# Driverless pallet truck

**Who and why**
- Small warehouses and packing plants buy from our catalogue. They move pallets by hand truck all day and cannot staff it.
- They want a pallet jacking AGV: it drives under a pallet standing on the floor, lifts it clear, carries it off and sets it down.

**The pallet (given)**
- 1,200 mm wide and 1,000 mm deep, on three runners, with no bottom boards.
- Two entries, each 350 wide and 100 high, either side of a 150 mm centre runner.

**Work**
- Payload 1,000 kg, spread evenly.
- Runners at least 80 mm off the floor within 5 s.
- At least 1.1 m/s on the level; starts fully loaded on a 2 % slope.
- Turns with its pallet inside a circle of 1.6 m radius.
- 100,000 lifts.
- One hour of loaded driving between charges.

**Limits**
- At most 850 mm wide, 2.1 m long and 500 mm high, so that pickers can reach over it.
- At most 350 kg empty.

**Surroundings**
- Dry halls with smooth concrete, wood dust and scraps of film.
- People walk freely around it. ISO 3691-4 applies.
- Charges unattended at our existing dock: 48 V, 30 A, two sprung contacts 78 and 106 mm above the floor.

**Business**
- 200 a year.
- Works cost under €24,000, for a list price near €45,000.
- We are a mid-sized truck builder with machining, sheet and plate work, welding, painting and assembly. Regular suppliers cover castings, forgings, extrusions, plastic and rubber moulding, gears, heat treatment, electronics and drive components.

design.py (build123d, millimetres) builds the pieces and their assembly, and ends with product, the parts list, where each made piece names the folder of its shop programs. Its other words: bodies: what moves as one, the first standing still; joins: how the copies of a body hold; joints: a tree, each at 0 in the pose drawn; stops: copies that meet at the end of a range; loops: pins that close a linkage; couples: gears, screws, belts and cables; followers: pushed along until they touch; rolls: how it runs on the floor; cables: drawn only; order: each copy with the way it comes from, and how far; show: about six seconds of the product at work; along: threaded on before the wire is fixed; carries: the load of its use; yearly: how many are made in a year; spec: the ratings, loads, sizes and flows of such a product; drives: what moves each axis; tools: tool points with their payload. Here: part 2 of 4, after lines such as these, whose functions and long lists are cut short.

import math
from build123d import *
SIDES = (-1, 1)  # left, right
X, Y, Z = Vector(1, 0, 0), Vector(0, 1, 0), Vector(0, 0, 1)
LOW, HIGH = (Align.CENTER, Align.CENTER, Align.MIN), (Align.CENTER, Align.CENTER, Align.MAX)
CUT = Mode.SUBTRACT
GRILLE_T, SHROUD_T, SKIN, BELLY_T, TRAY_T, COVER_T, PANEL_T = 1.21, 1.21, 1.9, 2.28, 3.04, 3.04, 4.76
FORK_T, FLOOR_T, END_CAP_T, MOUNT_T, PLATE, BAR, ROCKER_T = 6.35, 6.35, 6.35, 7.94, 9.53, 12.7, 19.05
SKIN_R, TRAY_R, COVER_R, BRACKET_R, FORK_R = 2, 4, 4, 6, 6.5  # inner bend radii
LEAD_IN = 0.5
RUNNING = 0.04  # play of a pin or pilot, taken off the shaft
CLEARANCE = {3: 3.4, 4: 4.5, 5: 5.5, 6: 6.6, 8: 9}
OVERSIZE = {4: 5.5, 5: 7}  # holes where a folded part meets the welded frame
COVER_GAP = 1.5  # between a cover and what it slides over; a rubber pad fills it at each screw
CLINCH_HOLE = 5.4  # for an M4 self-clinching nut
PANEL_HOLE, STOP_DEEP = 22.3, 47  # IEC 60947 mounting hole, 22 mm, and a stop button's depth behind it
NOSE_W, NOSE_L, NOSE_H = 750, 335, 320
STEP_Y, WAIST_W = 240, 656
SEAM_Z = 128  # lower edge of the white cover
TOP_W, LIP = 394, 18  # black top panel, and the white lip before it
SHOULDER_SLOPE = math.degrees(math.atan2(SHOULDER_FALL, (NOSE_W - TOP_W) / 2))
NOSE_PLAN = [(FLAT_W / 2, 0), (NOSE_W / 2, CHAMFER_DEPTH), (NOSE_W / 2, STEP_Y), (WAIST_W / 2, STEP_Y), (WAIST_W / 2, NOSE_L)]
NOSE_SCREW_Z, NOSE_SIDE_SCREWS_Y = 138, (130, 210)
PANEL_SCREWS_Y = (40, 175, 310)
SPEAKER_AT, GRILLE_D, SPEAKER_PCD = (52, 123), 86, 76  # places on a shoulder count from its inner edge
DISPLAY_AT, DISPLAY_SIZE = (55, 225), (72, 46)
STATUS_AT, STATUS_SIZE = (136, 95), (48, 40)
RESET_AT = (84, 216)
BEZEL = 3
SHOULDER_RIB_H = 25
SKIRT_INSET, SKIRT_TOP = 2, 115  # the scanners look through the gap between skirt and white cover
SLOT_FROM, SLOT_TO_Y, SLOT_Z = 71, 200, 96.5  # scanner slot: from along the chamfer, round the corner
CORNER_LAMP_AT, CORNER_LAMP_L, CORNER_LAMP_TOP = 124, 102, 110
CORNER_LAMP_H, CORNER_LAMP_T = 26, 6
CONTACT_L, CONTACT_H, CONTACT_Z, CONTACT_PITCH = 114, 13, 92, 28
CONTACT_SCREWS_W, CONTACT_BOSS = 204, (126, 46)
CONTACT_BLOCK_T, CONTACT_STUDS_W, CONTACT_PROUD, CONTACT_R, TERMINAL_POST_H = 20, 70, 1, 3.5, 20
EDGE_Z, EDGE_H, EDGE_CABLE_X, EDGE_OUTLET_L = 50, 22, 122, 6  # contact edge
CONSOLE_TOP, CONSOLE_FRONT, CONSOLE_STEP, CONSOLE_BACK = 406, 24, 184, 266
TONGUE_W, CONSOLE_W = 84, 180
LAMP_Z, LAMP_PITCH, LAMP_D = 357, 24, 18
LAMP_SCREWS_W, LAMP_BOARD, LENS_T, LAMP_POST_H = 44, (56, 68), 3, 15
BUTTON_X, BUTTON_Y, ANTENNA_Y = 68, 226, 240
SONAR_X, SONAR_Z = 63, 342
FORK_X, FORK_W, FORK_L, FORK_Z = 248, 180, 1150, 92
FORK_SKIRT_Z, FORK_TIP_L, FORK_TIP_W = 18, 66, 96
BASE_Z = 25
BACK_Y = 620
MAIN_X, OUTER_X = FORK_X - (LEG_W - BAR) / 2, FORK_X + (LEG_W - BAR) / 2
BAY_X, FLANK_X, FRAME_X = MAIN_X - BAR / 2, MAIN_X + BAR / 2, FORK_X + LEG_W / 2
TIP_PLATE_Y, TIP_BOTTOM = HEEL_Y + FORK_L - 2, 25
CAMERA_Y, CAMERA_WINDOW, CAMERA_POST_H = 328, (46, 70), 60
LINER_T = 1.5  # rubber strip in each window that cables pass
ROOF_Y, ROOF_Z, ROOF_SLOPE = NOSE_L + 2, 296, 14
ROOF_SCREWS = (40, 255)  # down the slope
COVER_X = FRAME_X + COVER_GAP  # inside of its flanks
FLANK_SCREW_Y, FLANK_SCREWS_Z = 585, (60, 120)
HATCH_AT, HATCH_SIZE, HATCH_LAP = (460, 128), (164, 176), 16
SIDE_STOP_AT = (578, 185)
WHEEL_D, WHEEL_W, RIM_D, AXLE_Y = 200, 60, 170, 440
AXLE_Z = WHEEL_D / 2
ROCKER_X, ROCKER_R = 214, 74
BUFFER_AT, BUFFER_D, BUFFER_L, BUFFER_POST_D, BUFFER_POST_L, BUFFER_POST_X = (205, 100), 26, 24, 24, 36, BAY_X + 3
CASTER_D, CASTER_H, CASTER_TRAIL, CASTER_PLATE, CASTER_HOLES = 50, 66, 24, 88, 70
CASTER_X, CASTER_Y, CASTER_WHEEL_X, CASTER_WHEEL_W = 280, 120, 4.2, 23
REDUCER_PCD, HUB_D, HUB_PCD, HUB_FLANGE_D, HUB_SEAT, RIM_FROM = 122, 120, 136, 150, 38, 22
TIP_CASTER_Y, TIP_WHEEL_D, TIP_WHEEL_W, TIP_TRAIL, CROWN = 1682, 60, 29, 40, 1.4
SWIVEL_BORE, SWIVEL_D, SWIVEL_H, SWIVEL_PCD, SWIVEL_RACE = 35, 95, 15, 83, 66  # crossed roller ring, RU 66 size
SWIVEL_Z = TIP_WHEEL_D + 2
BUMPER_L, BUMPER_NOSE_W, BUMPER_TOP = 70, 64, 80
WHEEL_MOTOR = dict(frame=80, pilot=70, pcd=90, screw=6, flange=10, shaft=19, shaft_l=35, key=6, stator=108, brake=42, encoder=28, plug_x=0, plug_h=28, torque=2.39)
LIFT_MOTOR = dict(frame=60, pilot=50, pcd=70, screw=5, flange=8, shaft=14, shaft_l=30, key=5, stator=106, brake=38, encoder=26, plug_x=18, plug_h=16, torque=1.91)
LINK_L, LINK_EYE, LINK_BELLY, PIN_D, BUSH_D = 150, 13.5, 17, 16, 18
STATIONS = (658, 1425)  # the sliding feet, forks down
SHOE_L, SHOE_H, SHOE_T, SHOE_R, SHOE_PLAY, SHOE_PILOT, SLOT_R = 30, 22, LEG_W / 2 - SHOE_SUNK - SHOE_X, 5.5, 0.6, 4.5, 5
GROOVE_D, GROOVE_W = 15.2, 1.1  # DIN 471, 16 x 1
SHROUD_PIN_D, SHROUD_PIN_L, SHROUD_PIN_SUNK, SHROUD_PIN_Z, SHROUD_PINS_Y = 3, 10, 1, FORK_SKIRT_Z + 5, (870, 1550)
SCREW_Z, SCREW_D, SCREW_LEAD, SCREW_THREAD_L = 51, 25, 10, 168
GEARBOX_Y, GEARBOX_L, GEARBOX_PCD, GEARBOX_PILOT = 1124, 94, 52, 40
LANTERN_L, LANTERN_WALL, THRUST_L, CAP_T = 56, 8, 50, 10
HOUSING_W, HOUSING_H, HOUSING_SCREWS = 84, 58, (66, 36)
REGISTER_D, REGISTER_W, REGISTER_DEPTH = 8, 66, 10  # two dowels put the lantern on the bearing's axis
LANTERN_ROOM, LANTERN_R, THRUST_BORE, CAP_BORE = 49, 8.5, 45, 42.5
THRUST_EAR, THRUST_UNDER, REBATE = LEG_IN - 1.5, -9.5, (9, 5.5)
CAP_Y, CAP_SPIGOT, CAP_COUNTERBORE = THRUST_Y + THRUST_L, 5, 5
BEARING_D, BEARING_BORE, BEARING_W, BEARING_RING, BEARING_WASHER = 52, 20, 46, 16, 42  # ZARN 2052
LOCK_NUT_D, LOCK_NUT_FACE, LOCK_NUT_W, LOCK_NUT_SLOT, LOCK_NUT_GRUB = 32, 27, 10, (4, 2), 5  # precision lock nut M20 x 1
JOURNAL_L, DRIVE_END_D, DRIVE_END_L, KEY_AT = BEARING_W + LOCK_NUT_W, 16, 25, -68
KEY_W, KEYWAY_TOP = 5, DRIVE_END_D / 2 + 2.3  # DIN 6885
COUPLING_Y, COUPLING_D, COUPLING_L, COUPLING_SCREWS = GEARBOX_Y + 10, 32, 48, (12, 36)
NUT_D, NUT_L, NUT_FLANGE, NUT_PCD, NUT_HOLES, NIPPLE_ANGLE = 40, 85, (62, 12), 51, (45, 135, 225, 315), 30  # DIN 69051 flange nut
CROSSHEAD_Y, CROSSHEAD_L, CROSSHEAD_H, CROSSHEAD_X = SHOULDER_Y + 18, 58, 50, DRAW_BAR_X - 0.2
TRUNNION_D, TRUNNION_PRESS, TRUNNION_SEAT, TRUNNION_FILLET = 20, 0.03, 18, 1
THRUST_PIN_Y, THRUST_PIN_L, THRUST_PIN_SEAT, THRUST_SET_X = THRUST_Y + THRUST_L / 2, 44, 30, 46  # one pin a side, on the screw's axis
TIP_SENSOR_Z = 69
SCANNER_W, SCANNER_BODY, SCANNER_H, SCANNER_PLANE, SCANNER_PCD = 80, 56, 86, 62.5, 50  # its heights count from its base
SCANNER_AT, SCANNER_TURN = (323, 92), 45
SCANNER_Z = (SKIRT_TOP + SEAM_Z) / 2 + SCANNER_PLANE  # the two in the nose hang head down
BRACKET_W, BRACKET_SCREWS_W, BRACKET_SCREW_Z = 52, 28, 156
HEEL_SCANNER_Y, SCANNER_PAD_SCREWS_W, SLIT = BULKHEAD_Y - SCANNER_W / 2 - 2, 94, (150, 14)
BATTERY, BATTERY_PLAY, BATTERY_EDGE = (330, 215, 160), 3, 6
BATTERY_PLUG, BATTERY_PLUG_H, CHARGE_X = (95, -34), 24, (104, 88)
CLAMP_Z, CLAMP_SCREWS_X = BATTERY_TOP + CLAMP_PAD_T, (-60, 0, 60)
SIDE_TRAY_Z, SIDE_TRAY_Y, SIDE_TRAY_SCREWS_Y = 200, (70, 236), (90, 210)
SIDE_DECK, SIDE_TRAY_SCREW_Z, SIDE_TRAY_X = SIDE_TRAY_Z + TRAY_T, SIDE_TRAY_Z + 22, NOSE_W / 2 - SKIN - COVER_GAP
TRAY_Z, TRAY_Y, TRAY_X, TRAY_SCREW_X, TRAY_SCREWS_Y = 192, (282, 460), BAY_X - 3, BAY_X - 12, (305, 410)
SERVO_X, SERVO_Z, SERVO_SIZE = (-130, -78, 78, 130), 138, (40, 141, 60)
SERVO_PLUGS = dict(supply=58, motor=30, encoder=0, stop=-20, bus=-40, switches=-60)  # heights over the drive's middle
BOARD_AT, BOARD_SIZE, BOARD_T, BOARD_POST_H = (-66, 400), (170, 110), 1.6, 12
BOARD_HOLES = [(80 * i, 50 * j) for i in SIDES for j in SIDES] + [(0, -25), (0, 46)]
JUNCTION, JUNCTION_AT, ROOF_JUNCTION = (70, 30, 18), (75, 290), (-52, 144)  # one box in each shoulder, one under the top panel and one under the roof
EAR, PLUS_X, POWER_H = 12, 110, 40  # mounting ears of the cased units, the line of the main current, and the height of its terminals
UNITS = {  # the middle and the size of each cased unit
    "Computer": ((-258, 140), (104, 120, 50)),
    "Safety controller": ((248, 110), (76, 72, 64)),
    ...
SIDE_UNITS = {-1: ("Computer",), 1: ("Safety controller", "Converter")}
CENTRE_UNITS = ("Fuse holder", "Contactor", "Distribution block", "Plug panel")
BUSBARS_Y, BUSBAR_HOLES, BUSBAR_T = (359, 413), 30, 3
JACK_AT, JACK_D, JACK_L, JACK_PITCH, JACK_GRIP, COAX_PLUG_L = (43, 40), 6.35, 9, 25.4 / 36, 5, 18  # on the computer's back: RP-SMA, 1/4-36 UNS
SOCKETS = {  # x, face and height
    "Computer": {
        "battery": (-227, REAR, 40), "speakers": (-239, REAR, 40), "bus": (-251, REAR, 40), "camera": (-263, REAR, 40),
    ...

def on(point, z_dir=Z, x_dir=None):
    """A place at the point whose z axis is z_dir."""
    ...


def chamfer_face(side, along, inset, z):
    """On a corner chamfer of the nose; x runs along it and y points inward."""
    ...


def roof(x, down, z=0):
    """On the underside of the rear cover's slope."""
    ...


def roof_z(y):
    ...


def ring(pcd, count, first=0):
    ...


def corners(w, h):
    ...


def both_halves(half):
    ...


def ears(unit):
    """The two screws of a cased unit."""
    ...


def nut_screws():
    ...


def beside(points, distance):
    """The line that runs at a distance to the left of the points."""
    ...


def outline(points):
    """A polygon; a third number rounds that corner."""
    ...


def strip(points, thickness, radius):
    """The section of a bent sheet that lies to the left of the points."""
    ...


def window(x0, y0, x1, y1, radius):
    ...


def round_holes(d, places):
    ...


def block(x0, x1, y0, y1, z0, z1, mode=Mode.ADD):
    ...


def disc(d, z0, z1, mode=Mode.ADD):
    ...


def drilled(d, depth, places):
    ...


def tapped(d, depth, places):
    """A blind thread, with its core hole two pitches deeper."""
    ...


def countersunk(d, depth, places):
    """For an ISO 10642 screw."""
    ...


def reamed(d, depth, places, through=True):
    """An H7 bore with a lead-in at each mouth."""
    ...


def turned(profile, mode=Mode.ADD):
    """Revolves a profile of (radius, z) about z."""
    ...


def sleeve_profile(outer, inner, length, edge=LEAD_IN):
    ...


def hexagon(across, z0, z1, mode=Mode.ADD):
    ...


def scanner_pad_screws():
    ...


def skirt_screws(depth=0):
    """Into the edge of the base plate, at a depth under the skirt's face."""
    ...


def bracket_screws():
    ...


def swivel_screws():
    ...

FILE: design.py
def make_shoe():
    pilot = (PIN_D - RUNNING) / 2
    with BuildPart() as shoe:
        with BuildSketch():
            RectangleRounded(SHOE_L, SHOE_H, SHOE_R)
        extrude(amount=SHOE_T)
        turned([(0, 0), (pilot, 0), (pilot, LEAD_IN - SHOE_PILOT), (pilot - LEAD_IN, -SHOE_PILOT), (0, -SHOE_PILOT)])  # sits in the draw bar's bore, so the screw takes no shear
        countersunk(8, SHOE_T + SHOE_PILOT, [(0, 0, SHOE_T)])
    return shoe.part


# Lift drive: these pieces lie with z along the ball screw and y upward


def make_crosshead():
    with BuildPart() as head:
        Box(2 * CROSSHEAD_X, CROSSHEAD_H, CROSSHEAD_L, align=LOW)
        reamed(NUT_D, CROSSHEAD_L, [(0, 0, CROSSHEAD_L)])
        drilled(CLEARANCE[6], CROSSHEAD_L, [(x, y, CROSSHEAD_L) for x, y in nut_screws()])
        reamed(TRUNNION_D, TRUNNION_SEAT, [on((s * CROSSHEAD_X, 0, CROSSHEAD_L / 2), X * s) for s in SIDES], through=False)
    return head.part


def registers():
    return [(s * REGISTER_W / 2, 0) for s in SIDES]


def make_thrust_block():
    stem, ear, h = HOUSING_W / 2, THRUST_EAR, HOUSING_H / 2
    wall, ledge = ear - REBATE[0], h - REBATE[1]
    with BuildPart() as thrust:  # lines itself up with the nut on its two pins; its ears bridge the draw bars, and a cable lies in the rebate
        extrude(outline(both_halves([(stem, -h), (stem, THRUST_UNDER), (ear, THRUST_UNDER), (ear, ledge), (wall, ledge), (wall, h)])), THRUST_L)
        reamed(BEARING_D, BEARING_RING + CAP_SPIGOT, [(0, 0, THRUST_L)], through=False)
        reamed(REGISTER_D, REGISTER_DEPTH, [on((x, y, 0), -Z) for x, y in registers()], through=False)
        drilled(THRUST_BORE, THRUST_L, [(0, 0, THRUST_L)])
        drilled(CLEARANCE[6], THRUST_L, [(x, y, THRUST_L) for x, y in corners(*HOUSING_SCREWS)])
        reamed(PIN_D, THRUST_PIN_SEAT, [on((s * ear, 0, THRUST_L / 2), X * s) for s in SIDES], through=False)
        drilled(6, h, [on((s * THRUST_SET_X, h, THRUST_L / 2), Y) for s in SIDES])
    return thrust.part


def make_bearing_cap():
    with BuildPart() as cap:
        Box(HOUSING_W, HOUSING_H, CAP_T, align=LOW)
        disc(BEARING_D - 0.2, -CAP_SPIGOT, 0)
        drilled(CAP_BORE, CAP_T + CAP_SPIGOT, [(0, 0, CAP_T)])
        drilled(CLEARANCE[6], CAP_T, [(x, y, CAP_T) for x, y in corners(*HOUSING_SCREWS)])
        drilled(11, CAP_COUNTERBORE, [(x, y, CAP_T) for x, y in corners(*HOUSING_SCREWS)])
    return cap.part


def make_lantern():
    with BuildPart() as lantern:
        Box(HOUSING_W, HOUSING_H, LANTERN_L, align=LOW)
        with BuildSketch(Plane.XY.offset(LANTERN_WALL)):
            RectangleRounded(LANTERN_ROOM, LANTERN_ROOM, LANTERN_R)
        extrude(amount=LANTERN_L, mode=CUT)
        reamed(GEARBOX_PILOT, LANTERN_WALL, [on((0, 0, 0), -Z)], through=False)
        drilled(CLEARANCE[5], LANTERN_WALL, [(x, y, LANTERN_WALL) for x, y in ring(GEARBOX_PCD, 4, 45)])
        reamed(REGISTER_D, REGISTER_DEPTH + 1, [(x, y, LANTERN_L) for x, y in registers()], through=False)
        tapped(6, 17, [(x, y, LANTERN_L) for x, y in corners(*HOUSING_SCREWS)])
        drilled(12, HOUSING_H / 2, [on((0, HOUSING_H / 2, COUPLING_Y - GEARBOX_Y + COUPLING_SCREWS[0]), Y)])  # reaches the set screw
    return lantern.part


def make_coupling():
    with BuildPart() as coupling:
        turned(sleeve_profile(COUPLING_D, DRIVE_END_D, COUPLING_L))
        block(0, KEYWAY_TOP, -KEY_W / 2, KEY_W / 2, 0, COUPLING_L, CUT)
        drilled(5, COUPLING_D / 2, [on((COUPLING_D / 2, 0, z), X) for z in COUPLING_SCREWS])
    return coupling.part


# Covers: the white nose is TIG welded and ground flush


def under_shoulders(bottom, half_width):
    """The front view of what lies under the shoulders."""
    fall = (half_width - TOP_W / 2) * math.tan(math.radians(SHOULDER_SLOPE))
    return both_halves([(half_width, bottom), (half_width, NOSE_H - SKIN - fall), (TOP_W / 2, NOSE_H - SKIN)])


def nose_screws():
    front = [on((s * MAIN_X, 0, NOSE_SCREW_Z), -Y) for s in SIDES]
    return front + [on((s * NOSE_W / 2, y, NOSE_SCREW_Z), X * s) for s in SIDES for y in NOSE_SIDE_SCREWS_Y]


def make_nose_wrap():
    with BuildPart() as wrap:
        extrude(Pos(0, 0, SEAM_Z) * strip(both_halves(NOSE_PLAN), SKIN, SKIN_R), NOSE_H - SEAM_Z)
        extrude(Plane.XZ * outline(under_shoulders(0, NOSE_W)), NOSE_W, both=True, mode=Mode.INTERSECT)
        drilled(OVERSIZE[4], SKIN, nose_screws())
    return wrap.part


def make_nose_lip():
    with BuildPart() as lip:
        block(0.1 - TOP_W / 2, TOP_W / 2 - 0.1, 0, LIP - 0.5, 0, SKIN)
    return lip.part


def make_nose_back():
    with BuildPart() as back:
        with BuildSketch():
            add(outline(under_shoulders(roof_z(NOSE_L - 5) + 0.5, WAIST_W / 2 - SKIN)))
            with Locations((0, NOSE_H)):
                Rectangle(TOP_W, 2 * PANEL_T + 0.6, mode=CUT)
        extrude(amount=SKIN)
    return back.part


def shoulder_plate(side):
    stretch = 1 / math.cos(math.radians(SHOULDER_SLOPE))
    plan = [(side * (x - TOP_W / 2) * stretch, y) for x, y in NOSE_PLAN]
    radii = (SKIN_R + SKIN, SKIN_R + SKIN, SKIN_R + SKIN, SKIN_R)
    speaker, (module_x, module_y), (w, h) = (side * SPEAKER_AT[0], SPEAKER_AT[1]), *((DISPLAY_AT, DISPLAY_SIZE) if side > 0 else (STATUS_AT, STATUS_SIZE))
    with BuildPart() as top:
        with BuildSketch():
            add(outline([(0, 0), *[(*p, r) for p, r in zip(plan, radii)], plan[-1], (0, NOSE_L)]))
            round_holes(62, [speaker])
            round_holes(CLEARANCE[4], [(speaker[0] + x, speaker[1] + y) for x, y in ring(SPEAKER_PCD, 4, 45)])
            with Locations((side * module_x, module_y)):
                Rectangle(w - 2 * BEZEL + 0.4, h - 2 * BEZEL + 0.4, mode=CUT)
            if side < 0:
                round_holes(PANEL_HOLE, [(-RESET_AT[0], RESET_AT[1])])
        extrude(amount=-SKIN)
    return top.part


def make_left_shoulder():
    return shoulder_plate(-1)


def make_right_shoulder():
    return shoulder_plate(1)


def make_shoulder_rib():
    with BuildPart() as rib:  # carries a shoulder's free edge
        block(SKIN, NOSE_L - SKIN, -SHOULDER_RIB_H, 0, 0, SKIN)
    return rib.part


def make_speaker_grille():
    with BuildPart() as grille:
        with BuildSketch():
            Circle(GRILLE_D / 2)
            round_holes(CLEARANCE[4], ring(SPEAKER_PCD, 4, 45))
            round_holes(3, [(0, 0), *ring(18, 6), *ring(36, 12)])
            for start in (-30, 60, 150, 240):
                with BuildLine(mode=Mode.PRIVATE):
                    arc = CenterArc((0, 0), 29, start, 60)
                SlotArc(arc, 6, mode=CUT)
        extrude(amount=GRILLE_T)
    return grille.part


def contact_screws(y):
    return [on((x, y, CONTACT_Z + z), -Y) for x, z in corners(CONTACT_SCREWS_W, CONTACT_PITCH)]


def make_skirt():
    with BuildPart() as skirt:
        extrude(Pos(0, 0, BASE_Z) * strip(beside(both_halves(NOSE_PLAN), SKIRT_INSET), SKIN, SKIN_R), SKIRT_TOP - BASE_Z)
        for s in SIDES:  # scanner slots
            start = [tuple(chamfer_face(s, SLOT_FROM, inset, 0).position)[:2] for inset in (20, -20)]
            extrude(Pos(0, 0, SLOT_Z) * outline([*start, (s * NOSE_W, 0), (s * NOSE_W, SLOT_TO_Y), (start[0][0], SLOT_TO_Y)]), SKIRT_TOP, mode=CUT)
        with BuildSketch(Plane.XZ):
            with Locations((0, SKIRT_TOP)):
                RectangleRounded(CONTACT_BOSS[0] + 1, 2 * (SKIRT_TOP - CONTACT_Z) + CONTACT_BOSS[1] + 1, 4)
        extrude(amount=-10, mode=CUT)
        drilled(CLEARANCE[5], SKIN, contact_screws(SKIRT_INSET))
        drilled(OVERSIZE[4], SKIN, skirt_screws())
        drilled(8, SKIN, [on((EDGE_CABLE_X, SKIRT_INSET, EDGE_Z), -Y)])
    return skirt.part


def make_contact_block():
    """Its face lies on z = 0, against the inside of the skirt."""
    floor = SKIN + CONTACT_PROUD - BAR
    with BuildPart() as holder:
        Box(CONTACT_SCREWS_W + 20, CONTACT_BOSS[1], CONTACT_BLOCK_T, align=HIGH)
        with BuildSketch():
            RectangleRounded(*CONTACT_BOSS, 4)
        extrude(amount=SKIN)
        with BuildSketch(Plane.XY.offset(floor)):
            with GridLocations(0, CONTACT_PITCH, 1, 2):
                RectangleRounded(CONTACT_L + 0.4, CONTACT_H + 0.4, CONTACT_R)
        extrude(amount=BAR, mode=CUT)
        drilled(5, CONTACT_BLOCK_T, [(x, y, 0) for x, y in corners(CONTACT_SCREWS_W, CONTACT_PITCH)])
        drilled(CLEARANCE[5], CONTACT_BLOCK_T, [(x, y, floor) for x, y in corners(CONTACT_STUDS_W, CONTACT_PITCH)])
        drilled(10, CONTACT_BLOCK_T, [(0, s * CONTACT_PITCH / 2, floor) for s in SIDES])  # passes a bar's terminal post
    return holder.part


def make_contact_bar():
    with BuildPart() as bar:
        with BuildSketch():
            RectangleRounded(CONTACT_L, CONTACT_H, CONTACT_R)
        extrude(amount=BAR)
        tapped(5, 8.5, [on((k * CONTACT_STUDS_W / 2, 0, 0), -Z) for k in (-1, 0, 1)])  # two screws and the terminal post
    return bar.part


def make_top_panel():
    with BuildPart() as panel:
        with BuildSketch():
            add(outline([(x, y, 1) for x, y in both_halves([(TOP_W / 2 - 0.7, LIP), (TOP_W / 2 - 0.7, NOSE_L)])]))
            way = [(TONGUE_W / 2 - 6, CONSOLE_FRONT + 8), (TONGUE_W / 2 - 6, CONSOLE_STEP + 6), (CONSOLE_W / 2 - 6, CONSOLE_STEP + 6), (CONSOLE_W / 2 - 6, CONSOLE_BACK - 6)]
            add(outline([(x, y, 4) for x, y in both_halves(way)]), mode=CUT)  # opens the console from below
        extrude(amount=-PANEL_T)
        countersunk(4, PANEL_T, [(s * MAIN_X, y, 0) for s in SIDES for y in PANEL_SCREWS_Y])
    return panel.part


def lamps():
    return [(0, k * LAMP_PITCH) for k in (-1, 0, 1)]


def make_console_lid():
    plan = [(TONGUE_W / 2, 0), (TONGUE_W / 2, CONSOLE_STEP, SKIN_R), (CONSOLE_W / 2, CONSOLE_STEP, SKIN_R + SKIN), (CONSOLE_W / 2, NOSE_L)]
    with BuildPart() as lid:
        extrude(Plane.YZ * strip([(CONSOLE_BACK, NOSE_H), (CONSOLE_BACK, CONSOLE_TOP), (CONSOLE_FRONT, CONSOLE_TOP), (CONSOLE_FRONT, NOSE_H)], SKIN, SKIN_R), CONSOLE_W, both=True)
        extrude(outline([(-p[0], *p[1:]) for p in plan[::-1]] + plan), 2 * CONSOLE_TOP, mode=Mode.INTERSECT)
        drilled(LAMP_D, SKIN, [on((x, CONSOLE_FRONT, LAMP_Z + z), -Y) for x, z in lamps()])
        drilled(CLEARANCE[3], SKIN, [on((s * LAMP_SCREWS_W / 2, CONSOLE_FRONT, LAMP_Z), -Y) for s in SIDES])
        drilled(PANEL_HOLE, SKIN, [(s * BUTTON_X, BUTTON_Y, CONSOLE_TOP) for s in SIDES])
        drilled(16.3, SKIN, [(0, ANTENNA_Y, CONSOLE_TOP)])
    return lid.part


def make_right_console_side():
    front, back, top = CONSOLE_FRONT + SKIN, CONSOLE_BACK - SKIN, CONSOLE_TOP - SKIN
    with BuildPart() as wall:
        extrude(Pos(0, 0, NOSE_H) * strip([(TONGUE_W / 2, front), (TONGUE_W / 2, CONSOLE_STEP), (CONSOLE_W / 2, CONSOLE_STEP), (CONSOLE_W / 2, back)], SKIN, SKIN_R), top - NOSE_H)
        extrude(Plane.YZ * outline([(front, 0), (back, 0), (back, top, SKIN_R + 0.5), (front, top, SKIN_R + 0.5)]), CONSOLE_W, mode=Mode.INTERSECT)
        drilled(18.5, SKIN, [on((SONAR_X, CONSOLE_STEP, SONAR_Z), -Y)])
    return wall.part


def make_left_console_side():
    return mirror(make_right_console_side(), Plane.YZ)


def make_lamp_lens():
    with BuildPart() as lens:
        with BuildSketch():
            RectangleRounded(LAMP_BOARD[0], LAMP_BOARD[1] + 2, 3)
            round_holes(CLEARANCE[3], [(s * LAMP_SCREWS_W / 2, 0) for s in SIDES])
        extrude(amount=LENS_T)
    return lens.part


def hatch_screws():
    return [(HATCH_AT[0] + y, HATCH_AT[1] + z) for y, z in corners(HATCH_SIZE[0] - HATCH_LAP, HATCH_SIZE[1] - HATCH_LAP)]


def make_rear_cover():
    w, length = COVER_X + COVER_T, (BACK_Y - ROOF_Y) / math.cos(math.radians(ROOF_SLOPE))
    root = [tuple(roof(0, down, -COVER_R - 1).position)[1:] for down in (0, length)]
    with BuildPart() as cover:  # has no vents: the servo drives lose their heat into the bulkhead
        extrude(roof(0, 0) * (Plane.XZ * strip([(w, -COVER_R - 1), (w, COVER_T), (-w, COVER_T), (-w, -COVER_R - 1)], COVER_T, COVER_R)), length, dir=Plane(roof(0, 0)).y_dir)
        with BuildSketch(Plane.YZ.offset(COVER_X), Plane.YZ.offset(-w)):
            add(outline([root[0], (root[0][0], BASE_Z), (root[1][0], BASE_Z, 3), root[1]]))
            with Locations(HATCH_AT):
                RectangleRounded(HATCH_SIZE[0] - 2 * HATCH_LAP, HATCH_SIZE[1] - 2 * HATCH_LAP, 10, mode=CUT)
            round_holes(CLINCH_HOLE, hatch_screws())
            round_holes(PANEL_HOLE, [SIDE_STOP_AT])
            round_holes(OVERSIZE[5], [(FLANK_SCREW_Y, z) for z in FLANK_SCREWS_Z])
        extrude(amount=COVER_T, dir=X)
        with BuildSketch(Plane(roof(0, 0))):
            with Locations(*[(s * MAIN_X, down) for s in SIDES for down in ROOF_SCREWS]):
                Circle(OVERSIZE[5] / 2)
        extrude(amount=COVER_T, mode=CUT)
    return cover.part


def make_inspection_cover():
    with BuildPart() as cover:
        with BuildSketch():
            RectangleRounded(*HATCH_SIZE, 6)
            round_holes(CLEARANCE[4], corners(HATCH_SIZE[0] - HATCH_LAP, HATCH_SIZE[1] - HATCH_LAP))
        extrude(amount=SKIN)
    return cover.part


# Trays and boards


def scanner_screws():
    return ring(SCANNER_PCD, 4)


def make_scanner_bracket():
    """Its origin is on the scanner's axis, at its base; x points outward."""
    wall, screw_z = FLANK_X - SCANNER_AT[0], BRACKET_SCREW_Z - SCANNER_Z
    with BuildPart() as bracket:
        extrude(Plane.XZ * strip([(wall + PANEL_T, screw_z - 16), (wall + PANEL_T, 0), (SCANNER_PCD / 2 + 2, 0)], PANEL_T, BRACKET_R), BRACKET_W / 2, both=True)
        with BuildSketch(Plane.YZ.offset(wall)):  # slots set the scan plane's height and pitch
            with Locations(*[(y - SCANNER_AT[1], screw_z) for y, _ in bracket_screws()]):
                SlotCenterToCenter(6, CLEARANCE[6], rotation=90)
        extrude(amount=PANEL_T, mode=CUT)
        drilled(CLEARANCE[4], PANEL_T, [(x, y, PANEL_T) for x, y in ring(SCANNER_PCD, 4, SCANNER_TURN)])
    return bracket.part


def make_scanner_pad():
    with BuildPart() as pad:
        with BuildSketch():
            RectangleRounded(SCANNER_PAD_SCREWS_W + 16, SCANNER_PCD + 20, 5)
            round_holes(CLEARANCE[4], [(x, 0) for x, _ in scanner_pad_screws()])
        extrude(amount=PANEL_T)
        countersunk(4, PANEL_T, [on((x, y, 0), -Z) for x, y in scanner_screws()])
    return pad.part


def side_tray_nuts(side):
    """Self-clinching nuts for the units on the tray and for the nose cover."""
    under = [on((x, y, SIDE_TRAY_Z), -Z) for unit in SIDE_UNITS[side] for x, y in ears(unit)]
    return under + [on((side * (SIDE_TRAY_X - TRAY_T), y, NOSE_SCREW_Z), X * -side) for y in NOSE_SIDE_SCREWS_Y]


def side_tray(side):
    section = [(FLANK_X, SIDE_TRAY_Z + 32), (FLANK_X, SIDE_TRAY_Z), (SIDE_TRAY_X - TRAY_T, SIDE_TRAY_Z), (SIDE_TRAY_X - TRAY_T, SEAM_Z + 1)]
    with BuildPart() as tray:
        extrude(Plane.XZ.offset(-SIDE_TRAY_Y[0]) * strip([(side * x, z) for x, z in section[::side]], TRAY_T, TRAY_R), SIDE_TRAY_Y[1] - SIDE_TRAY_Y[0], dir=Y)
        drilled(CLEARANCE[5], TRAY_T, [on((side * (FLANK_X + TRAY_T), y, SIDE_TRAY_SCREW_Z), X * side) for y in SIDE_TRAY_SCREWS_Y])
        drilled(CLINCH_HOLE, TRAY_T, side_tray_nuts(side))
    return tray.part


def make_left_tray():
    return side_tray(-1)


def make_right_tray():
    return side_tray(1)


def board_posts():
    return [(BOARD_AT[0] + x, BOARD_AT[1] + y) for x, y in BOARD_HOLES]


def centre_tray_nuts():
    return [on((x, y, TRAY_Z), -Z) for unit in CENTRE_UNITS for x, y in ears(unit)]


def tray_screws():
    return [(s * TRAY_SCREW_X, y) for s in SIDES for y in TRAY_SCREWS_Y]


def make_centre_tray():
    with BuildPart() as tray:
        with BuildSketch(Plane.XY.offset(TRAY_Z)):
            with Locations((0, sum(TRAY_Y) / 2)):
                RectangleRounded(2 * TRAY_X, TRAY_Y[1] - TRAY_Y[0], 5)
            round_holes(OVERSIZE[5], tray_screws())
            round_holes(4.2, board_posts())
            window(-BAY_X - 10, CAMERA_Y - 8, 18 - TRAY_X, CAMERA_Y + 12, 5)  # the camera's cable comes up here
        extrude(amount=TRAY_T)
        drilled(CLINCH_HOLE, TRAY_T, centre_tray_nuts())
    return tray.part


def make_battery_clamp():
    with BuildPart() as clamp:
        with BuildSketch():
            with Locations((0, 20)):
                RectangleRounded(150, 58, 5)
            round_holes(CLEARANCE[5], [(x, 0) for x in CLAMP_SCREWS_X])
        extrude(amount=TRAY_T)
    return clamp.part


def board(size, holes):
    with BuildPart() as blank:
        with BuildSketch():
            Rectangle(*size)
            round_holes(3.2, holes)
        extrude(amount=BOARD_T)
    return blank.part


def make_motion_board():
    return board(BOARD_SIZE, BOARD_HOLES)


def make_lamp_board():
    return board(LAMP_BOARD, [(s * LAMP_SCREWS_W / 2, 0) for s in SIDES])


# Bought: fasteners and bearings

HEADS = {  # diameter, height and key of the head
    "ISO4762": {3: (5.5, 3, 2.5), 4: (7, 4, 3), 5: (8.5, 5, 4), 6: (10, 6, 5), 8: (13, 8, 6)},
    "ISO7380": {3: (5.7, 1.65, 2), 4: (7.6, 2.2, 2.5), 5: (9.5, 2.75, 3), 8: (14, 4.4, 5)},
    "ISO10642": {4: (8.96, 2.48, 2.5), 5: (11.2, 3.1, 3), 6: (13.44, 3.72, 4), 8: (17.92, 4.96, 5)},
    "ISO4026": {5: (5, 0, 2.5), 6: (6, 0, 3)},
}


def make_screw(standard, d, length):
    across, high, key = HEADS[standard][d]
    r, h = d / 2, across / 2
    head, top = {
        "ISO4762": ([(r, 0), (h, 0), (h, 0.9 * high), (h - 0.1 * high, high)], high),
        "ISO7380": ([(r, 0), (h, 0), (h, 0.15 * high), (0.9 * h, 0.4 * high), (0.66 * h, 0.78 * high), (0.43 * h, high)], high),
        "ISO10642": ([(r, -high), (h, 0)], 0),
        "ISO4026": ([(r, 0)], 0),
    }[standard]
    with BuildPart() as screw:
        turned([(0, -length), (r - 0.5, -length), (r, 0.5 - length), *head, (0, top)])
        hexagon(key, top - 0.55 * (high or d), top, CUT)
    return screw.part


def make_buffer():
    with BuildPart() as buffer:
        turned(sleeve_profile(BUFFER_D, PIN_D, BUFFER_L))
    return buffer.part


def make_clinch_nut():
    with BuildPart() as nut:
        disc(7.9, 0, 2)
        disc(CLINCH_HOLE, -0.9, 0)
        disc(4, -1, 2, CUT)
    return nut.part


def make_board_post():
    with BuildPart() as post:
        disc(4.2, 0, 12)
        disc(3, 0, 12, CUT)
    return post.part

def make_standoff(d, across, length, stud=0):
    with BuildPart() as post:
        Cylinder(0.59 * across, length, align=LOW)
        chamfer(post.edges().filter_by(GeomType.CIRCLE), 0.08 * across)
        with BuildSketch():
            RegularPolygon(across / 2, 6, major_radius=False, rotation=30)
        extrude(amount=length, mode=Mode.INTERSECT)
        disc(d, length - (10 if stud else length), length, CUT)
        if stud:
            disc(d, -stud, 0)
    return post.part


def make_panel_nut(d, across, high=3):
    with BuildPart() as nut:
        hexagon(across, -high, 0)
        disc(d, -high, 0, CUT)
    return nut.part


def make_dowel(d, length):
    with BuildPart() as dowel:
        Cylinder((d + 0.015) / 2, length, align=LOW)  # m6
        chamfer(dowel.edges().filter_by(GeomType.CIRCLE), 1)
    return dowel.part


def make_shroud_pin():
    r, bore = SHROUD_PIN_D / 2, SHROUD_PIN_D / 2 - 0.6
    with BuildPart() as spring_pin:  # ISO 8752, closed from its free 3.4 to the size of its hole
        turned([(bore, 0), (r - 0.3, 0), (r, -0.6), (r, 0.6 - SHROUD_PIN_L), (r - 0.3, -SHROUD_PIN_L), (bore, -SHROUD_PIN_L)])
        block(0, r, -0.18, 0.18, -SHROUD_PIN_L, 0, CUT)
    return spring_pin.part


def make_cover_pad():
    with BuildPart() as pad:
        disc(12, 0, COVER_GAP)
        disc(OVERSIZE[5], 0, COVER_GAP, CUT)
    return pad.part


def make_sheet(w, d, thickness):
    """A piece of self-adhesive rubber or plastic."""
    with BuildPart() as sheet:
        Box(w, d, thickness, align=LOW)
    return sheet.part


def make_grease_nipple():
    with BuildPart() as nipple:  # DIN 71412 A
        turned([(0, -5.5), (3, -5.5), (3, 3), (2.2, 5.5), (3.25, 7.5), (2, 10.5), (0, 10.5)])
        hexagon(7, 0, 3)
    return nipple.part


def make_bush(bore, outer, flange, length):
    wall = (outer - bore) / 2
    with BuildPart() as bush:
        turned([(bore / 2, wall - length), (outer / 2 - 0.2, wall - length), (outer / 2, wall - length + 0.6), (outer / 2, 0), (flange / 2, 0), (flange / 2, wall), (bore / 2, wall)])
    return bush.part


def make_circlip():
    with BuildPart() as clip:  # DIN 471, 16 x 1
        with BuildSketch():
            with Locations((0, 0.4)):
                Circle(9.4)
            with Locations((0, -8)):
                Rectangle(10, 6)
            Circle(GROOVE_D / 2, mode=CUT)
            Rectangle(3.3, 12, align=(Align.CENTER, Align.MAX), mode=CUT)
            round_holes(1.7, [(s * 3.35, -9) for s in SIDES])
        extrude(amount=1)
    return clip.part


def key_shape(width, length, z, radius, mode=Mode.ADD):
    """A DIN 6885 key on the +y side of a shaft along z."""
    floor = Plane((0, radius - 0.6 * width, z), Z, Y)
    extrude(floor * outline([(x, y, width / 2 - 0.01) for x, y in both_halves([(length / 2, -width / 2), (length / 2, width / 2)])]), width, mode=mode)


def make_key():
    with BuildPart() as key:  # DIN 6885 A
        with BuildSketch():
            SlotOverall(20, 5)
        extrude(amount=5)
        chamfer(key.faces().sort_by(Axis.Z)[0].edges() + key.faces().sort_by(Axis.Z)[-1].edges(), 0.3)
    return key.part


def make_thrust_washers():
    """The inner ring and both shaft washers with their rollers; they start at the ball screw's shoulder."""
    bore, washer, race, wide = BEARING_BORE / 2, BEARING_WASHER / 2, 14, (BEARING_W - BEARING_RING) / 2 - 0.02
    with BuildPart() as inner:
        turned([(bore, 0), (washer, 0), (washer, wide), (race, wide), (race, BEARING_W - wide), (washer, BEARING_W - wide), (washer, BEARING_W), (bore, BEARING_W)])
    return inner.part


def make_thrust_ring():
    start = (BEARING_W - BEARING_RING) / 2
    with BuildPart() as outer:
        disc(BEARING_D, start, start + BEARING_RING)
        disc(28.05, 0, BEARING_W, CUT)
    return outer.part


def swivel_race(gap):
    """The line between the two rings of a crossed roller bearing, from below."""
    r, half = SWIVEL_RACE / 2 + gap, SWIVEL_H / 2
    return [(r, 0), (r, half - 4), (r + 4, half), (r, half + 4), (r, SWIVEL_H)]


def make_swivel_inner():
    with BuildPart() as inner:
        turned([(SWIVEL_BORE / 2, SWIVEL_H), (SWIVEL_BORE / 2, 0), *swivel_race(-0.03)])
    return inner.part


def make_swivel_outer():
    with BuildPart() as outer:
        turned([(SWIVEL_D / 2, SWIVEL_H), (SWIVEL_D / 2, 0), *swivel_race(0.03)])
        for d, depth in ((CLEARANCE[4], SWIVEL_H), (8, 4.4)):
            drilled(d, depth, [on((x, y, 0), -Z) for x, y in swivel_screws()])
    return outer.part


def make_lock_nut():
    r, face, bore, (slot_w, slot_depth) = LOCK_NUT_D / 2, LOCK_NUT_FACE / 2, BEARING_BORE / 2, LOCK_NUT_SLOT
    with BuildPart() as nut:  # preloads the screw's bearing, and takes the thrust when the drive pulls the fork down
        turned([(bore, 0), (face, 0), (r, r - face), (r, LOCK_NUT_W), (bore, LOCK_NUT_W)])
        with PolarLocations(r, 3, 60):
            Box(2 * slot_depth, slot_w, LOCK_NUT_W, align=LOW, mode=CUT)
        grubs = [on((x, y, 0.6 * LOCK_NUT_W), (x, y, 0)) for x, y in ring(LOCK_NUT_D, 3)]
        drilled(LOCK_NUT_GRUB, 1, grubs)  # its three locking screws, a little sunk
        drilled(LOCK_NUT_GRUB / 2, 2, grubs)
    return nut.part


def make_ball_screw():
    with BuildPart() as screw:
        disc(SCREW_D, 0, SCREW_THREAD_L)
        disc(BEARING_BORE, -JOURNAL_L, 0)
        disc(DRIVE_END_D - 0.02, -JOURNAL_L - DRIVE_END_L, 0)
        key_shape(5, 20, KEY_AT, DRIVE_END_D / 2, CUT)
    return screw.part


def nipple_place():
    """On the rim of the ball nut's flange; it points over the leg's wall, so a gun reaches it under the raised fork once the shroud is pushed up."""
    way = Vector(*ring(2, 1, NIPPLE_ANGLE)[0])
    return on(way * (NUT_FLANGE[0] / 2) - Z * (NUT_FLANGE[1] / 2), way, Z)


def make_ball_nut():
    flange, thick = NUT_FLANGE
    with BuildPart() as nut:
        disc(flange, -thick, 0)
        Box(flange, 48, thick, align=HIGH, mode=Mode.INTERSECT)
        disc(NUT_D - 0.02, 0, NUT_L - thick)
        disc(SCREW_D + 0.1, -thick, NUT_L, CUT)
        drilled(6, thick, nut_screws())
        drilled(6, 7.5, [nipple_place()])
    return nut.part


# Bought: motors, reducers and casters


def motor_body(motor, z0, z1):
    """A length of a servo's square body, relieved at the corners for its screws."""
    half, screw = motor["frame"] / 2, ring(motor["pcd"], 4, 45)[0][0]
    notch = screw - motor["screw"] - 0.5
    quarter = [(half, notch, 2), (notch, notch, motor["screw"]), (notch, half, 2)]
    points = [(x * math.cos(a) - y * math.sin(a), x * math.sin(a) + y * math.cos(a), r) for a in (k * math.pi / 2 for k in range(4)) for x, y, r in quarter]
    extrude(Pos(0, 0, z0) * outline(points), z1 - z0)


def motor_plugs(motor):
    """Where the power and the encoder cable leave, toward the motor's rear."""
    brake_end = -motor["stator"] - motor["brake"]
    return (motor["plug_x"], motor["frame"] / 2 + motor["plug_h"] - 7, brake_end + 6), (0, motor["frame"] / 2 + 7, brake_end - motor["encoder"] + 4)


def make_motor_stator(motor):
    with BuildPart() as stator:
        with BuildSketch():
            RectangleRounded(motor["frame"], motor["frame"], 4)
            round_holes(CLEARANCE[motor["screw"]], ring(motor["pcd"], 4, 45))
        extrude(amount=-motor["flange"])
        motor_body(motor, -motor["stator"], -motor["flange"])
        disc(motor["pilot"] - RUNNING, 0, 3)
        disc(motor["frame"] / 2 + 1, 14 - motor["stator"], -16, CUT)
        disc(motor["shaft"] + 0.1, -motor["stator"], 3, CUT)
    return stator.part


def make_motor_brake(motor):
    x, _, z = motor_plugs(motor)[0]
    with BuildPart() as brake:
        motor_body(motor, -motor["stator"] - motor["brake"], -motor["stator"])
        block(x - 8, x + 8, motor["frame"] / 2 - 0.5, motor["frame"] / 2 + motor["plug_h"], z, z + 28)
        disc(motor["frame"] * 0.6 + 1, -motor["stator"] - 14.2, -motor["stator"] - 7.8, CUT)
        disc(motor["shaft"] + 0.5, -motor["stator"] - motor["brake"], -motor["stator"], CUT)
    return brake.part


def make_motor_encoder(motor):
    front, (_, _, z) = -motor["stator"] - motor["brake"], motor_plugs(motor)[1]
    with BuildPart() as encoder:
        motor_body(motor, front - motor["encoder"], front)
        block(-8, 8, 0, motor["frame"] / 2 + 13, z, z + 18)
        disc(motor["frame"] * 0.7, front - motor["encoder"] + 3, front, CUT)
    return encoder.part


def make_motor_rotor(motor):
    rear = -motor["stator"] - motor["brake"]
    with BuildPart() as rotor:
        disc(motor["shaft"], rear - 10, motor["shaft_l"])
        disc(motor["frame"] / 2, 14.2 - motor["stator"], -16.2)  # magnets
        disc(motor["frame"] * 0.6, -motor["stator"] - 14, -motor["stator"] - 8)  # brake disc
        disc(motor["frame"] * 0.6, rear - 12, rear - 10)  # code disc
        key_shape(motor["key"], 20, motor["shaft_l"] - 12, motor["shaft"] / 2)
    return rotor.part


def shaft_socket(motor, face):
    """The keyed bore for the shaft of a motor whose flange lies at that z."""
    disc(motor["shaft"], face, face + motor["shaft_l"] + 0.5, CUT)
    block(-motor["key"] / 2, motor["key"] / 2, 0, motor["shaft"] / 2 + motor["key"] / 2, face, face + motor["shaft_l"] + 0.5, CUT)


def make_reducer_carrier():
    pilot = (WHEEL_MOTOR["pilot"] - RUNNING) / 2
    with BuildPart() as carrier:
        turned([(20.1, -5), (pilot, -5), (pilot, 0), (70, 0), (70, 12), (42, 12), (42, 20), (50, 20), (50, 78), (15, 78), (15, 64), (8.05, 64), (8.05, 20), (20.1, 20)])
        drilled(8, 12, [(x, y, 12) for x, y in ring(REDUCER_PCD, 8, 22.5)])
    return carrier.part


def make_reducer_hub():
    r, flange = (HUB_D - RUNNING) / 2, HUB_FLANGE_D / 2
    with BuildPart() as hub:
        turned([(42.1, 14), (r, 14), (r, HUB_SEAT - 12), (flange, HUB_SEAT - 12), (flange, HUB_SEAT), (r, HUB_SEAT), (r, 83), (52, 83), (50, 86), (0, 86), (0, 78.1), (50.05, 78.1), (50.05, 19.9), (42.1, 19.9)])
        drilled(6, 12, [(x, y, HUB_SEAT) for x, y in ring(HUB_PCD, 8)])
    return hub.part


def make_reducer_sun():
    with BuildPart() as sun:
        turned([(0, -12), (20, -12), (20, 19.9), (8, 19.9), (8, 64.1), (14, 64.1), (14, 77.5), (0, 77.5)])
        shaft_socket(WHEEL_MOTOR, -ROCKER_T)
    return sun.part


def make_gearbox_case():
    frame = LIFT_MOTOR["frame"]
    with BuildPart() as case:
        disc(frame - 1, 28 - GEARBOX_L, 0)
        with BuildSketch(Plane.XY.offset(-GEARBOX_L)):
            RectangleRounded(frame, frame, 4)
        extrude(amount=28)
        disc(GEARBOX_PILOT - RUNNING, 0, 3)
        turned([(0, 3), (8.55, 3), (8.55, -12), (22.1, -12), (22.1, -54), (5.05, -54), (5.05, -60), (15.1, -60), (15.1, 4 - GEARBOX_L), (25, 4 - GEARBOX_L), (25, -GEARBOX_L), (0, -GEARBOX_L)], CUT)
        drilled(5, 10, ring(GEARBOX_PCD, 4, 45))
        drilled(5, 10, [on((x, y, -GEARBOX_L), -Z) for x, y in ring(LIFT_MOTOR["pcd"], 4, 45)])
    return case.part


def make_gearbox_output():
    with BuildPart() as output:
        turned([(0, 34), (DRIVE_END_D / 2 - 0.01, 34), (DRIVE_END_D / 2 - 0.01, 4), (8.5, 4), (8.5, -12.1), (22, -12.1), (22, -53.9), (9.5, -53.9), (9.5, -40), (0, -40)])
        key_shape(5, 20, 22, DRIVE_END_D / 2)
    return output.part


def make_gearbox_sun():
    with BuildPart() as sun:
        turned([(0, -41), (9, -41), (9, -53.9), (5, -53.9), (5, -60.1), (15, -60.1), (15, 5 - GEARBOX_L), (0, 5 - GEARBOX_L)])
        shaft_socket(LIFT_MOTOR, -GEARBOX_L)
    return sun.part


def make_caster_plate():
    with BuildPart() as plate:
        with BuildSketch():
            RectangleRounded(CASTER_PLATE, CASTER_PLATE, 8)
            round_holes(CLEARANCE[8], corners(CASTER_HOLES, CASTER_HOLES))
        extrude(amount=-6)
        turned([(0, 8), (5, 8), (6, 6), (19, 6), (19, 0), (31, 0), (31, -8), (8, -8), (8, -13.1), (12, -13.1), (12, -15), (0, -15)])  # king pin and upper race
    return plate.part


def make_caster_fork():
    axle = CASTER_D / 2 - CASTER_H
    with BuildPart() as fork:
        turned([(8.05, -8.05), (32, -8.05), (32, -15), (12.5, -15), (12.5, -13), (8.05, -13)])
        cheek = outline([(-14, -15), (28, -15), (CASTER_TRAIL + 10, axle - 10, 9), (CASTER_TRAIL - 6, axle - 10, 9)])
        extrude(Plane.YZ.offset(-4) * cheek, 8)
        block(-4, 4, -12.5, 12.5, -15.5, -14, CUT)
        with Locations(on((0, CASTER_TRAIL, axle), X)):
            Cylinder(8, 8)
            Cylinder(6 - RUNNING / 2, 2 * (CASTER_WHEEL_X + CASTER_WHEEL_W))  # the axle, with its two riveted ends
            for s in SIDES:
                with Locations((0, 0, s * (CASTER_WHEEL_X + CASTER_WHEEL_W + 0.7))):
                    Cylinder(8, 1.4)
    return fork.part


def make_caster_wheel(d, width, bore):
    """A crowned wheel whose hub stands 1 proud on the inner side, at z = 0."""
    hub, r = bore / 2 + 4, d / 2
    with BuildPart() as wheel:
        with BuildSketch(Plane.XZ):
            with BuildLine():
                Polyline((r - CROWN, 1), (hub, 1), (hub, 0), (bore / 2, 0), (bore / 2, width), (r - CROWN, width))
                ThreePointArc((r - CROWN, width), (r, (width + 1) / 2), (r - CROWN, 1))
            make_face()
        revolve(axis=Axis.Z)
    return wheel.part


# Bought: electrics


def cased(size, fins=0):
    """A unit with a mounting ear at each end of x."""
    w, d, h = size
    with BuildPart() as unit:
        with BuildSketch():
            RectangleRounded(w, d, 3)
        extrude(amount=h)
        with BuildSketch():
            RectangleRounded(w + 2 * EAR, min(d - 8, 30), 3)
            round_holes(CLEARANCE[4], [(s * (w + EAR) / 2, 0) for s in SIDES])
        extrude(amount=3)
        if fins:
            with Locations((0, 0, h)):
                with GridLocations(w / (fins + 1), 0, fins, 1):
                    Box(w / (fins + 1) / 2, d, 12, mode=CUT)
    return unit.part


def busbar_screws():
    return [(PLUS_X, y + s * BUSBAR_HOLES / 2) for y in BUSBARS_Y for s in SIDES]


def terminals(name):
    """The tapped terminals on top of a unit, about its middle."""
    (middle_x, middle_y), size = UNITS[name]
    return [(x - middle_x, y - middle_y) for x, y in busbar_screws() if abs(x - middle_x) < size[0] / 2 and abs(y - middle_y) < size[1] / 2]


def make_unit(name, fins=0):
    (middle, _), size = UNITS[name]
    with BuildPart() as unit:
        add(cased(size, fins))
        with Locations(*[on((x - middle, face * size[1] / 2, height), *((Y * face, Z) if face else (Z, X))) for x, face, height in SOCKETS[name].values()]):
            disc(11.5, 0, 3)
            disc(9, 0, 3, CUT)
            block(4, 6, -1, 1, 0, 3, CUT)  # keys the plug
        for x, y in terminals(name):
            drilled(6, 10, [(x, y, size[2])])
    return unit.part


def antenna_jack():
    return on((JACK_AT[0], UNITS["Computer"][1][1] / 2, JACK_AT[1]), Y, X)


def make_computer():
    with BuildPart() as computer:
        add(make_unit("Computer", fins=10))
        with Locations(antenna_jack()):
            disc(JACK_D, 0, JACK_L)
    return computer.part


def make_antenna_plug():
    with BuildPart() as plug:
        hexagon(8, 0, 8)
        disc(6.5, 0, COAX_PLUG_L)  # crimp ferrule
        disc(JACK_D, 0, JACK_GRIP, CUT)
    return plug.part


def make_busbar():
    with BuildPart() as bar:
        with BuildSketch():
            RectangleRounded(16, BUSBAR_HOLES + 16, 3)
            with GridLocations(0, BUSBAR_HOLES, 1, 2):
                SlotCenterToCenter(2, CLEARANCE[6], rotation=90, mode=CUT)
        extrude(amount=BUSBAR_T)
    return bar.part


def make_junction_box():
    """Its adhesive face lies on z = 0."""
    with BuildPart() as box:
        with BuildSketch():
            RectangleRounded(*JUNCTION[:2], 3)
        extrude(amount=-JUNCTION[2])
    return box.part


def make_floor_camera():
    with BuildPart() as camera:
        add(cased(UNITS["Floor camera"][1]))
        turned([(0, 0), (18, 0), (18, -6), (14, -6), (12, -3), (0, -3)])
    return camera.part


def make_servo_drive():
    """Its x is upward, and its plugs face along z."""
    w, h, d = SERVO_SIZE
    with BuildPart() as drive:
        add(cased((h, w, d)))
        with Locations(*[(x, 0, d) for x in SERVO_PLUGS.values()]):
            Box(18, 24, 10, align=LOW)
        with Locations((0, w / 2, d / 2)):
            with GridLocations(12, 0, 10, 1):
                Box(6, 10, d - 16, mode=CUT)
    return drive.part


def make_battery():
    w, d, h = BATTERY
    with BuildPart() as pack:
        with BuildSketch():
            RectangleRounded(w, d, 14)
        extrude(amount=h)
        chamfer(pack.edges().group_by(Axis.Z)[0] + pack.edges().group_by(Axis.Z)[-1], BATTERY_EDGE)
        extrude(Plane.XZ.offset(-10) * strip([(70, h), (70, h + 34), (-70, h + 34), (-70, h)], 8, 8), 20)  # handle
        with Locations((*BATTERY_PLUG, h)):  # socket of the traction plug, which is the truck's isolator
            Box(96, 30, BATTERY_PLUG_H, align=LOW)
        with Locations((sum(CHARGE_X) / 2, 40 - d / 2, h)):  # charge socket
            Box(36, 20, BATTERY_PLUG_H, align=LOW)
    return pack.part


def make_scanner():
    """Stands on its base and looks along y."""
    half = SCANNER_W / 2
    with BuildPart() as scanner:
        extrude(outline([(-half, -half, 4), (half, -half, 4), (half, half, 30), (-half, half, 30)]), SCANNER_BODY)
        turned([(0, SCANNER_BODY), (32, SCANNER_BODY), (28, SCANNER_H, 4), (0, SCANNER_H)])
        drilled(4, 9, [on((x, y, 0), -Z) for x, y in scanner_screws()])
    return scanner.part


def make_corner_lamp():
    """Its face lies on y = 0, and is stuck to the skirt below the slot."""
    with BuildPart() as lamp:
        block(-CORNER_LAMP_L / 2, CORNER_LAMP_L / 2, 0, CORNER_LAMP_T, -CORNER_LAMP_H, 0)
        fillet(lamp.edges().filter_by(Axis.Y), 2)
    return lamp.part


def make_tip_bumper():
    with BuildPart() as bumper:
        extrude(Pos(0, 0, TIP_BOTTOM) * outline([(-FORK_TIP_W / 2, 0), (FORK_TIP_W / 2, 0), (BUMPER_NOSE_W / 2, BUMPER_L, 12), (-BUMPER_NOSE_W / 2, BUMPER_L, 12)]), BUMPER_TOP - TIP_BOTTOM)
        block(-19, 19, 0, BUMPER_L, TIP_SENSOR_Z - 12, BUMPER_TOP, CUT)  # the tip sensor looks along this channel
    return bumper.part


def make_safety_edge():
    ends = [tuple(chamfer_face(s, 160, SKIRT_INSET, 0).position)[:2] for s in SIDES]
    bends = beside(both_halves(NOSE_PLAN), SKIRT_INSET)[4:6]
    with BuildPart() as edge:
        extrude(Pos(0, 0, EDGE_Z - EDGE_H / 2) * strip([ends[1], *bends[::-1], ends[0]], 6, SKIN_R + SKIN), EDGE_H)
        with Locations(on((EDGE_CABLE_X, SKIRT_INSET, EDGE_Z), Y)):  # its cable outlet lines the skirt's hole
            disc(7.5, 0, EDGE_OUTLET_L)
    return edge.part


def make_speaker():
    with BuildPart() as speaker:
        turned([(0, -8), (8, -9), (28, -1), (31, -1), (31, 0), (GRILLE_D / 2, 0), (GRILLE_D / 2, -7), (31, -7), (20, -20), (20, -32), (0, -32)])
        drilled(4, 7, ring(SPEAKER_PCD, 4, 45))
    return speaker.part


def make_panel_module(size, deep):
    """Snaps into a cut-out by a sprung barb at each end."""
    w, h = size[0] - 2 * BEZEL, size[1] - 2 * BEZEL
    with BuildPart() as module:
        with BuildSketch():
            RectangleRounded(*size, 3)
        extrude(amount=1.5)
        Box(w, h, deep, align=HIGH)
        for s in SIDES:
            extrude(Plane.XZ * outline([(s * w / 2, -SKIN - 0.1), (s * (w / 2 + 0.8), -SKIN - 0.1), (s * w / 2, -SKIN - 5)]), 6, both=True)
    return module.part


def panel_stem(d, deep):
    """The threaded neck and the terminals behind a panel."""
    disc(d, -14, 0)
    disc(d - 2, -deep, 0)


def make_stop_body():
    with BuildPart() as body:
        disc(29.5, 0, 11)
        fillet(body.edges().group_by(Axis.Z)[-1], 1.2)
        disc(22, -13, 0)
        disc(18.34, 5, 11, CUT)
    return body.part


def make_stop_head():
    with BuildPart() as head:
        disc(40, 20, 39)
        fillet(head.edges().group_by(Axis.Z)[-1], 9.5)
        fillet(head.edges().group_by(Axis.Z)[0], 1.5)
        disc(18.04, 10.2, 36.2)
        with BuildSketch(Plane.XY.offset(39)):  # arrows that show the way to turn
            for angle, tip in zip((0, 120, 240), ring(15.2, 3)):
                SlotArc(CenterArc((0, 0), 7.6, angle, 60), 1.4)
                with Locations(Location(tip, angle + 30)):
                    RegularPolygon(2.8, 3)
        extrude(amount=-0.7, mode=CUT)
    return head.part


def make_stop_nut():
    with BuildPart() as nut:
        disc(29, -8, -2)
        drilled(2.9, 8, ring(29, 12))
        disc(22, -8, -2, CUT)
    return nut.part


def make_stop_contacts():
    with BuildPart() as contacts:
        with BuildSketch(Plane.XY.offset(-19)):
            RectangleRounded(29.5, 29.5, 2)
        extrude(amount=6)
        with Locations(*[(s * 5, 0, -19) for s in SIDES]):
            Box(9.7, 38, STOP_DEEP - 19, align=HIGH)
        with Locations(*[(x, y, 8 - STOP_DEEP) for x, y in corners(10, 38)]):
            Box(4.5, 12, 4.5, mode=CUT)  # wire entries
        with Locations(*[(x, y, -STOP_DEEP) for x, y in corners(10, 28)]):  # sunk terminal screws
            disc(6.5, -3, 3, CUT)
            disc(5.5, 1, 3.4)
            block(-2.75, 2.75, -0.5, 0.5, 0.2, 1.8, CUT)
    return contacts.part


def make_key_switch():
    with BuildPart() as switch:
        turned([(0, 0), (15, 0), (15, 10, 2), (0, 10)])
        panel_stem(22, 44)
        extrude(Plane.XZ * outline([(-5, 10), (5, 10), (11, 16, 3), (11, 30, 6), (-11, 30, 6), (-11, 16, 3)]), 2, both=True)
    return switch.part


def make_reset_button():
    with BuildPart() as button:
        turned([(0, 0), (15, 0), (15, 8, 2), (11.5, 8), (11.5, 10, 1), (0, 10)])
        panel_stem(22, 40)
    return button.part


def make_antenna():
    with BuildPart() as antenna:
        turned([(0, 0), (21, 0), (21, 28, 18), (0, 28)])
        panel_stem(16, 18)
    return antenna.part


def make_sonar():
    with BuildPart() as sonar:
        turned([(0, 0), (16, 0), (16, 86, 2), (12, 86), (10, 81), (0, 81)])
        panel_stem(18, 16)
    return sonar.part


def make_pallet_sensor():
    with BuildPart() as sensor:
        disc(18, -30, 0)
        disc(16, -40, 0)
    return sensor.part


def make_block_sensor(length, width, height, screws, shift):
    """shift: how far its slots let it be set."""
    with BuildPart() as sensor:
        with BuildSketch():
            RectangleRounded(length, width, 1.5)
            with GridLocations(screws, 0, 2, 1):
                SlotCenterToCenter(shift, CLEARANCE[3], mode=CUT)
        extrude(amount=height)
    return sensor.part


def make_ring_terminal():
    with BuildPart() as terminal:
        with BuildSketch():
            Circle(4.75)
            Rectangle(8.5, 4.8, align=(Align.MIN, Align.CENTER))
            Circle(2.65, mode=CUT)
        extrude(amount=1)
        with Locations(on((8.3, 0, 2.8), X)):
            disc(6.7, 0, 13.5)
    return terminal.part


def make_cable_clip():
    """Its adhesive face lies on x = 0."""
    with BuildPart() as clip:
        block(-13.5, 0, -7, 7, 0, 26)
        block(-12.5, -1.2, -7, 7, 1.2, 24.8, CUT)
        block(-13.5, -12.5, -7, 7, 21, 22, CUT)
    return clip.part


def make_liner(x0, y0, x1, y1, radius, width):
    with BuildPart() as liner:
        with BuildSketch():
            with Locations(((x0 + x1) / 2, (y0 + y1) / 2)):
                RectangleRounded(x1 - x0, y1 - y0, radius)
            window(x0 + LINER_T, y0 + LINER_T, x1 - LINER_T, y1 - LINER_T, radius - LINER_T)
        extrude(amount=width)
    return liner.part


# Assembly

SCREWS = {  # all that go into metal are set with medium-strength threadlocker
    "End cap screw": ("ISO10642", 8, 20),
    "Seat screw": ("ISO4762", 8, 30),
    "Seat set screw": ("ISO4026", 6, 12),
    "Reducer screw": ("ISO4762", 8, 30),
    "Wheel motor screw": ("ISO4762", 6, 25),
    "Wheel screw": ("ISO4762", 6, 45),
    "Caster screw": ("ISO7380", 8, 16),
    "Swivel screw": ("ISO4762", 4, 16),
    "Housing screw": ("ISO10642", 4, 12),
    "Axle set screw": ("ISO4026", 6, 16),
    "Guard screw": ("ISO7380", 4, 10),
    "Pivot block screw": ("ISO10642", 6, 16),
    "Foot set screw": ("ISO4026", 6, 10),
    "Lug screw": ("ISO10642", 6, 16),
    "Shoe screw": ("ISO10642", 8, 30),
    "Thrust set screw": ("ISO4026", 6, 16),
    "Nut screw": ("ISO4762", 6, 70),
    "Cap screw": ("ISO4762", 6, 70),
    "Gearbox screw": ("ISO4762", 5, 16),
    "Lift motor screw": ("ISO4762", 5, 16),
    "Coupling set screw": ("ISO4026", 5, 6),
    "Limit switch screw": ("ISO4762", 3, 30),
    "Tip sensor screw": ("ISO4762", 3, 20),
    "Servo drive screw": ("ISO4762", 4, 12),
    "Unit screw": ("ISO4762", 4, 10),
    "Side tray screw": ("ISO4762", 5, 12),
    "Centre tray screw": ("ISO7380", 5, 12),
    "Busbar screw": ("ISO4762", 6, 12),
    "Bracket screw": ("ISO4762", 6, 16),
    "Scanner screw": ("ISO4762", 4, 12),
    "Heel scanner screw": ("ISO10642", 4, 12),
    "Pad screw": ("ISO4762", 4, 12),
    "Board screw": ("ISO7380", 3, 6),
    "Clamp screw": ("ISO4762", 5, 12),
    "Skirt screw": ("ISO7380", 4, 12),
    "Contact block screw": ("ISO7380", 5, 16),
    "Contact bar screw": ("ISO4762", 5, 16),
    "Terminal screw": ("ISO4762", 5, 8),
    "Nose screw": ("ISO7380", 4, 10),
    "Speaker screw": ("ISO7380", 4, 10),
    "Panel screw": ("ISO10642", 4, 12),
    "Lamp screw": ("ISO7380", 3, 10),
    "Rear cover screw": ("ISO7380", 5, 12),
    "Inspection screw": ("ISO7380", 4, 8),
}
SCISSORS = [(s, y) for s in SIDES for y in STATIONS]
CASTERS = [Pos(s * CASTER_X, CASTER_Y, CASTER_H) for s in SIDES]
TIP_CASTERS = [Pos(s * FORK_X, TIP_CASTER_Y, SWIVEL_Z) for s in SIDES]


def laid(piece, places):
    return [place * piece for place in places]


def screws(name, places):
    return laid(make_screw(*SCREWS[name]), places)


def spread(frames, points, z=0):
    """Each of the points in each of the frames."""
    return [frame * Pos(x, y, z) for frame in frames for x, y in points]


def across(x, y, z, half=0):
    """Two places on a cross pin through (x, y, z), facing outward."""
    return [on((x + s * half, y, z), X * s, Y * s) for s in SIDES]


def on_legs(y=0, z=0):
    return [Pos(s * FORK_X, y, z) for s in SIDES]


def on_axle(z=0):
    """At a distance outside the rocker plates."""
    return across(0, AXLE_Y, AXLE_Z, ROCKER_X + ROCKER_T + z)


def on_screw_axis(y, x_dir=-X):
    return [on((s * FORK_X, y, SCREW_Z), Y, x_dir) for s in SIDES]


def on_scissors(along, z, half=None):
    """A pin of each scissor, or both of its ends."""
    if half is None:
        return [on((s * FORK_X, y + along, z), X, Y) for s, y in SCISSORS]
    return [place for s, y in SCISSORS for place in across(s * FORK_X, y + along, z, half)]
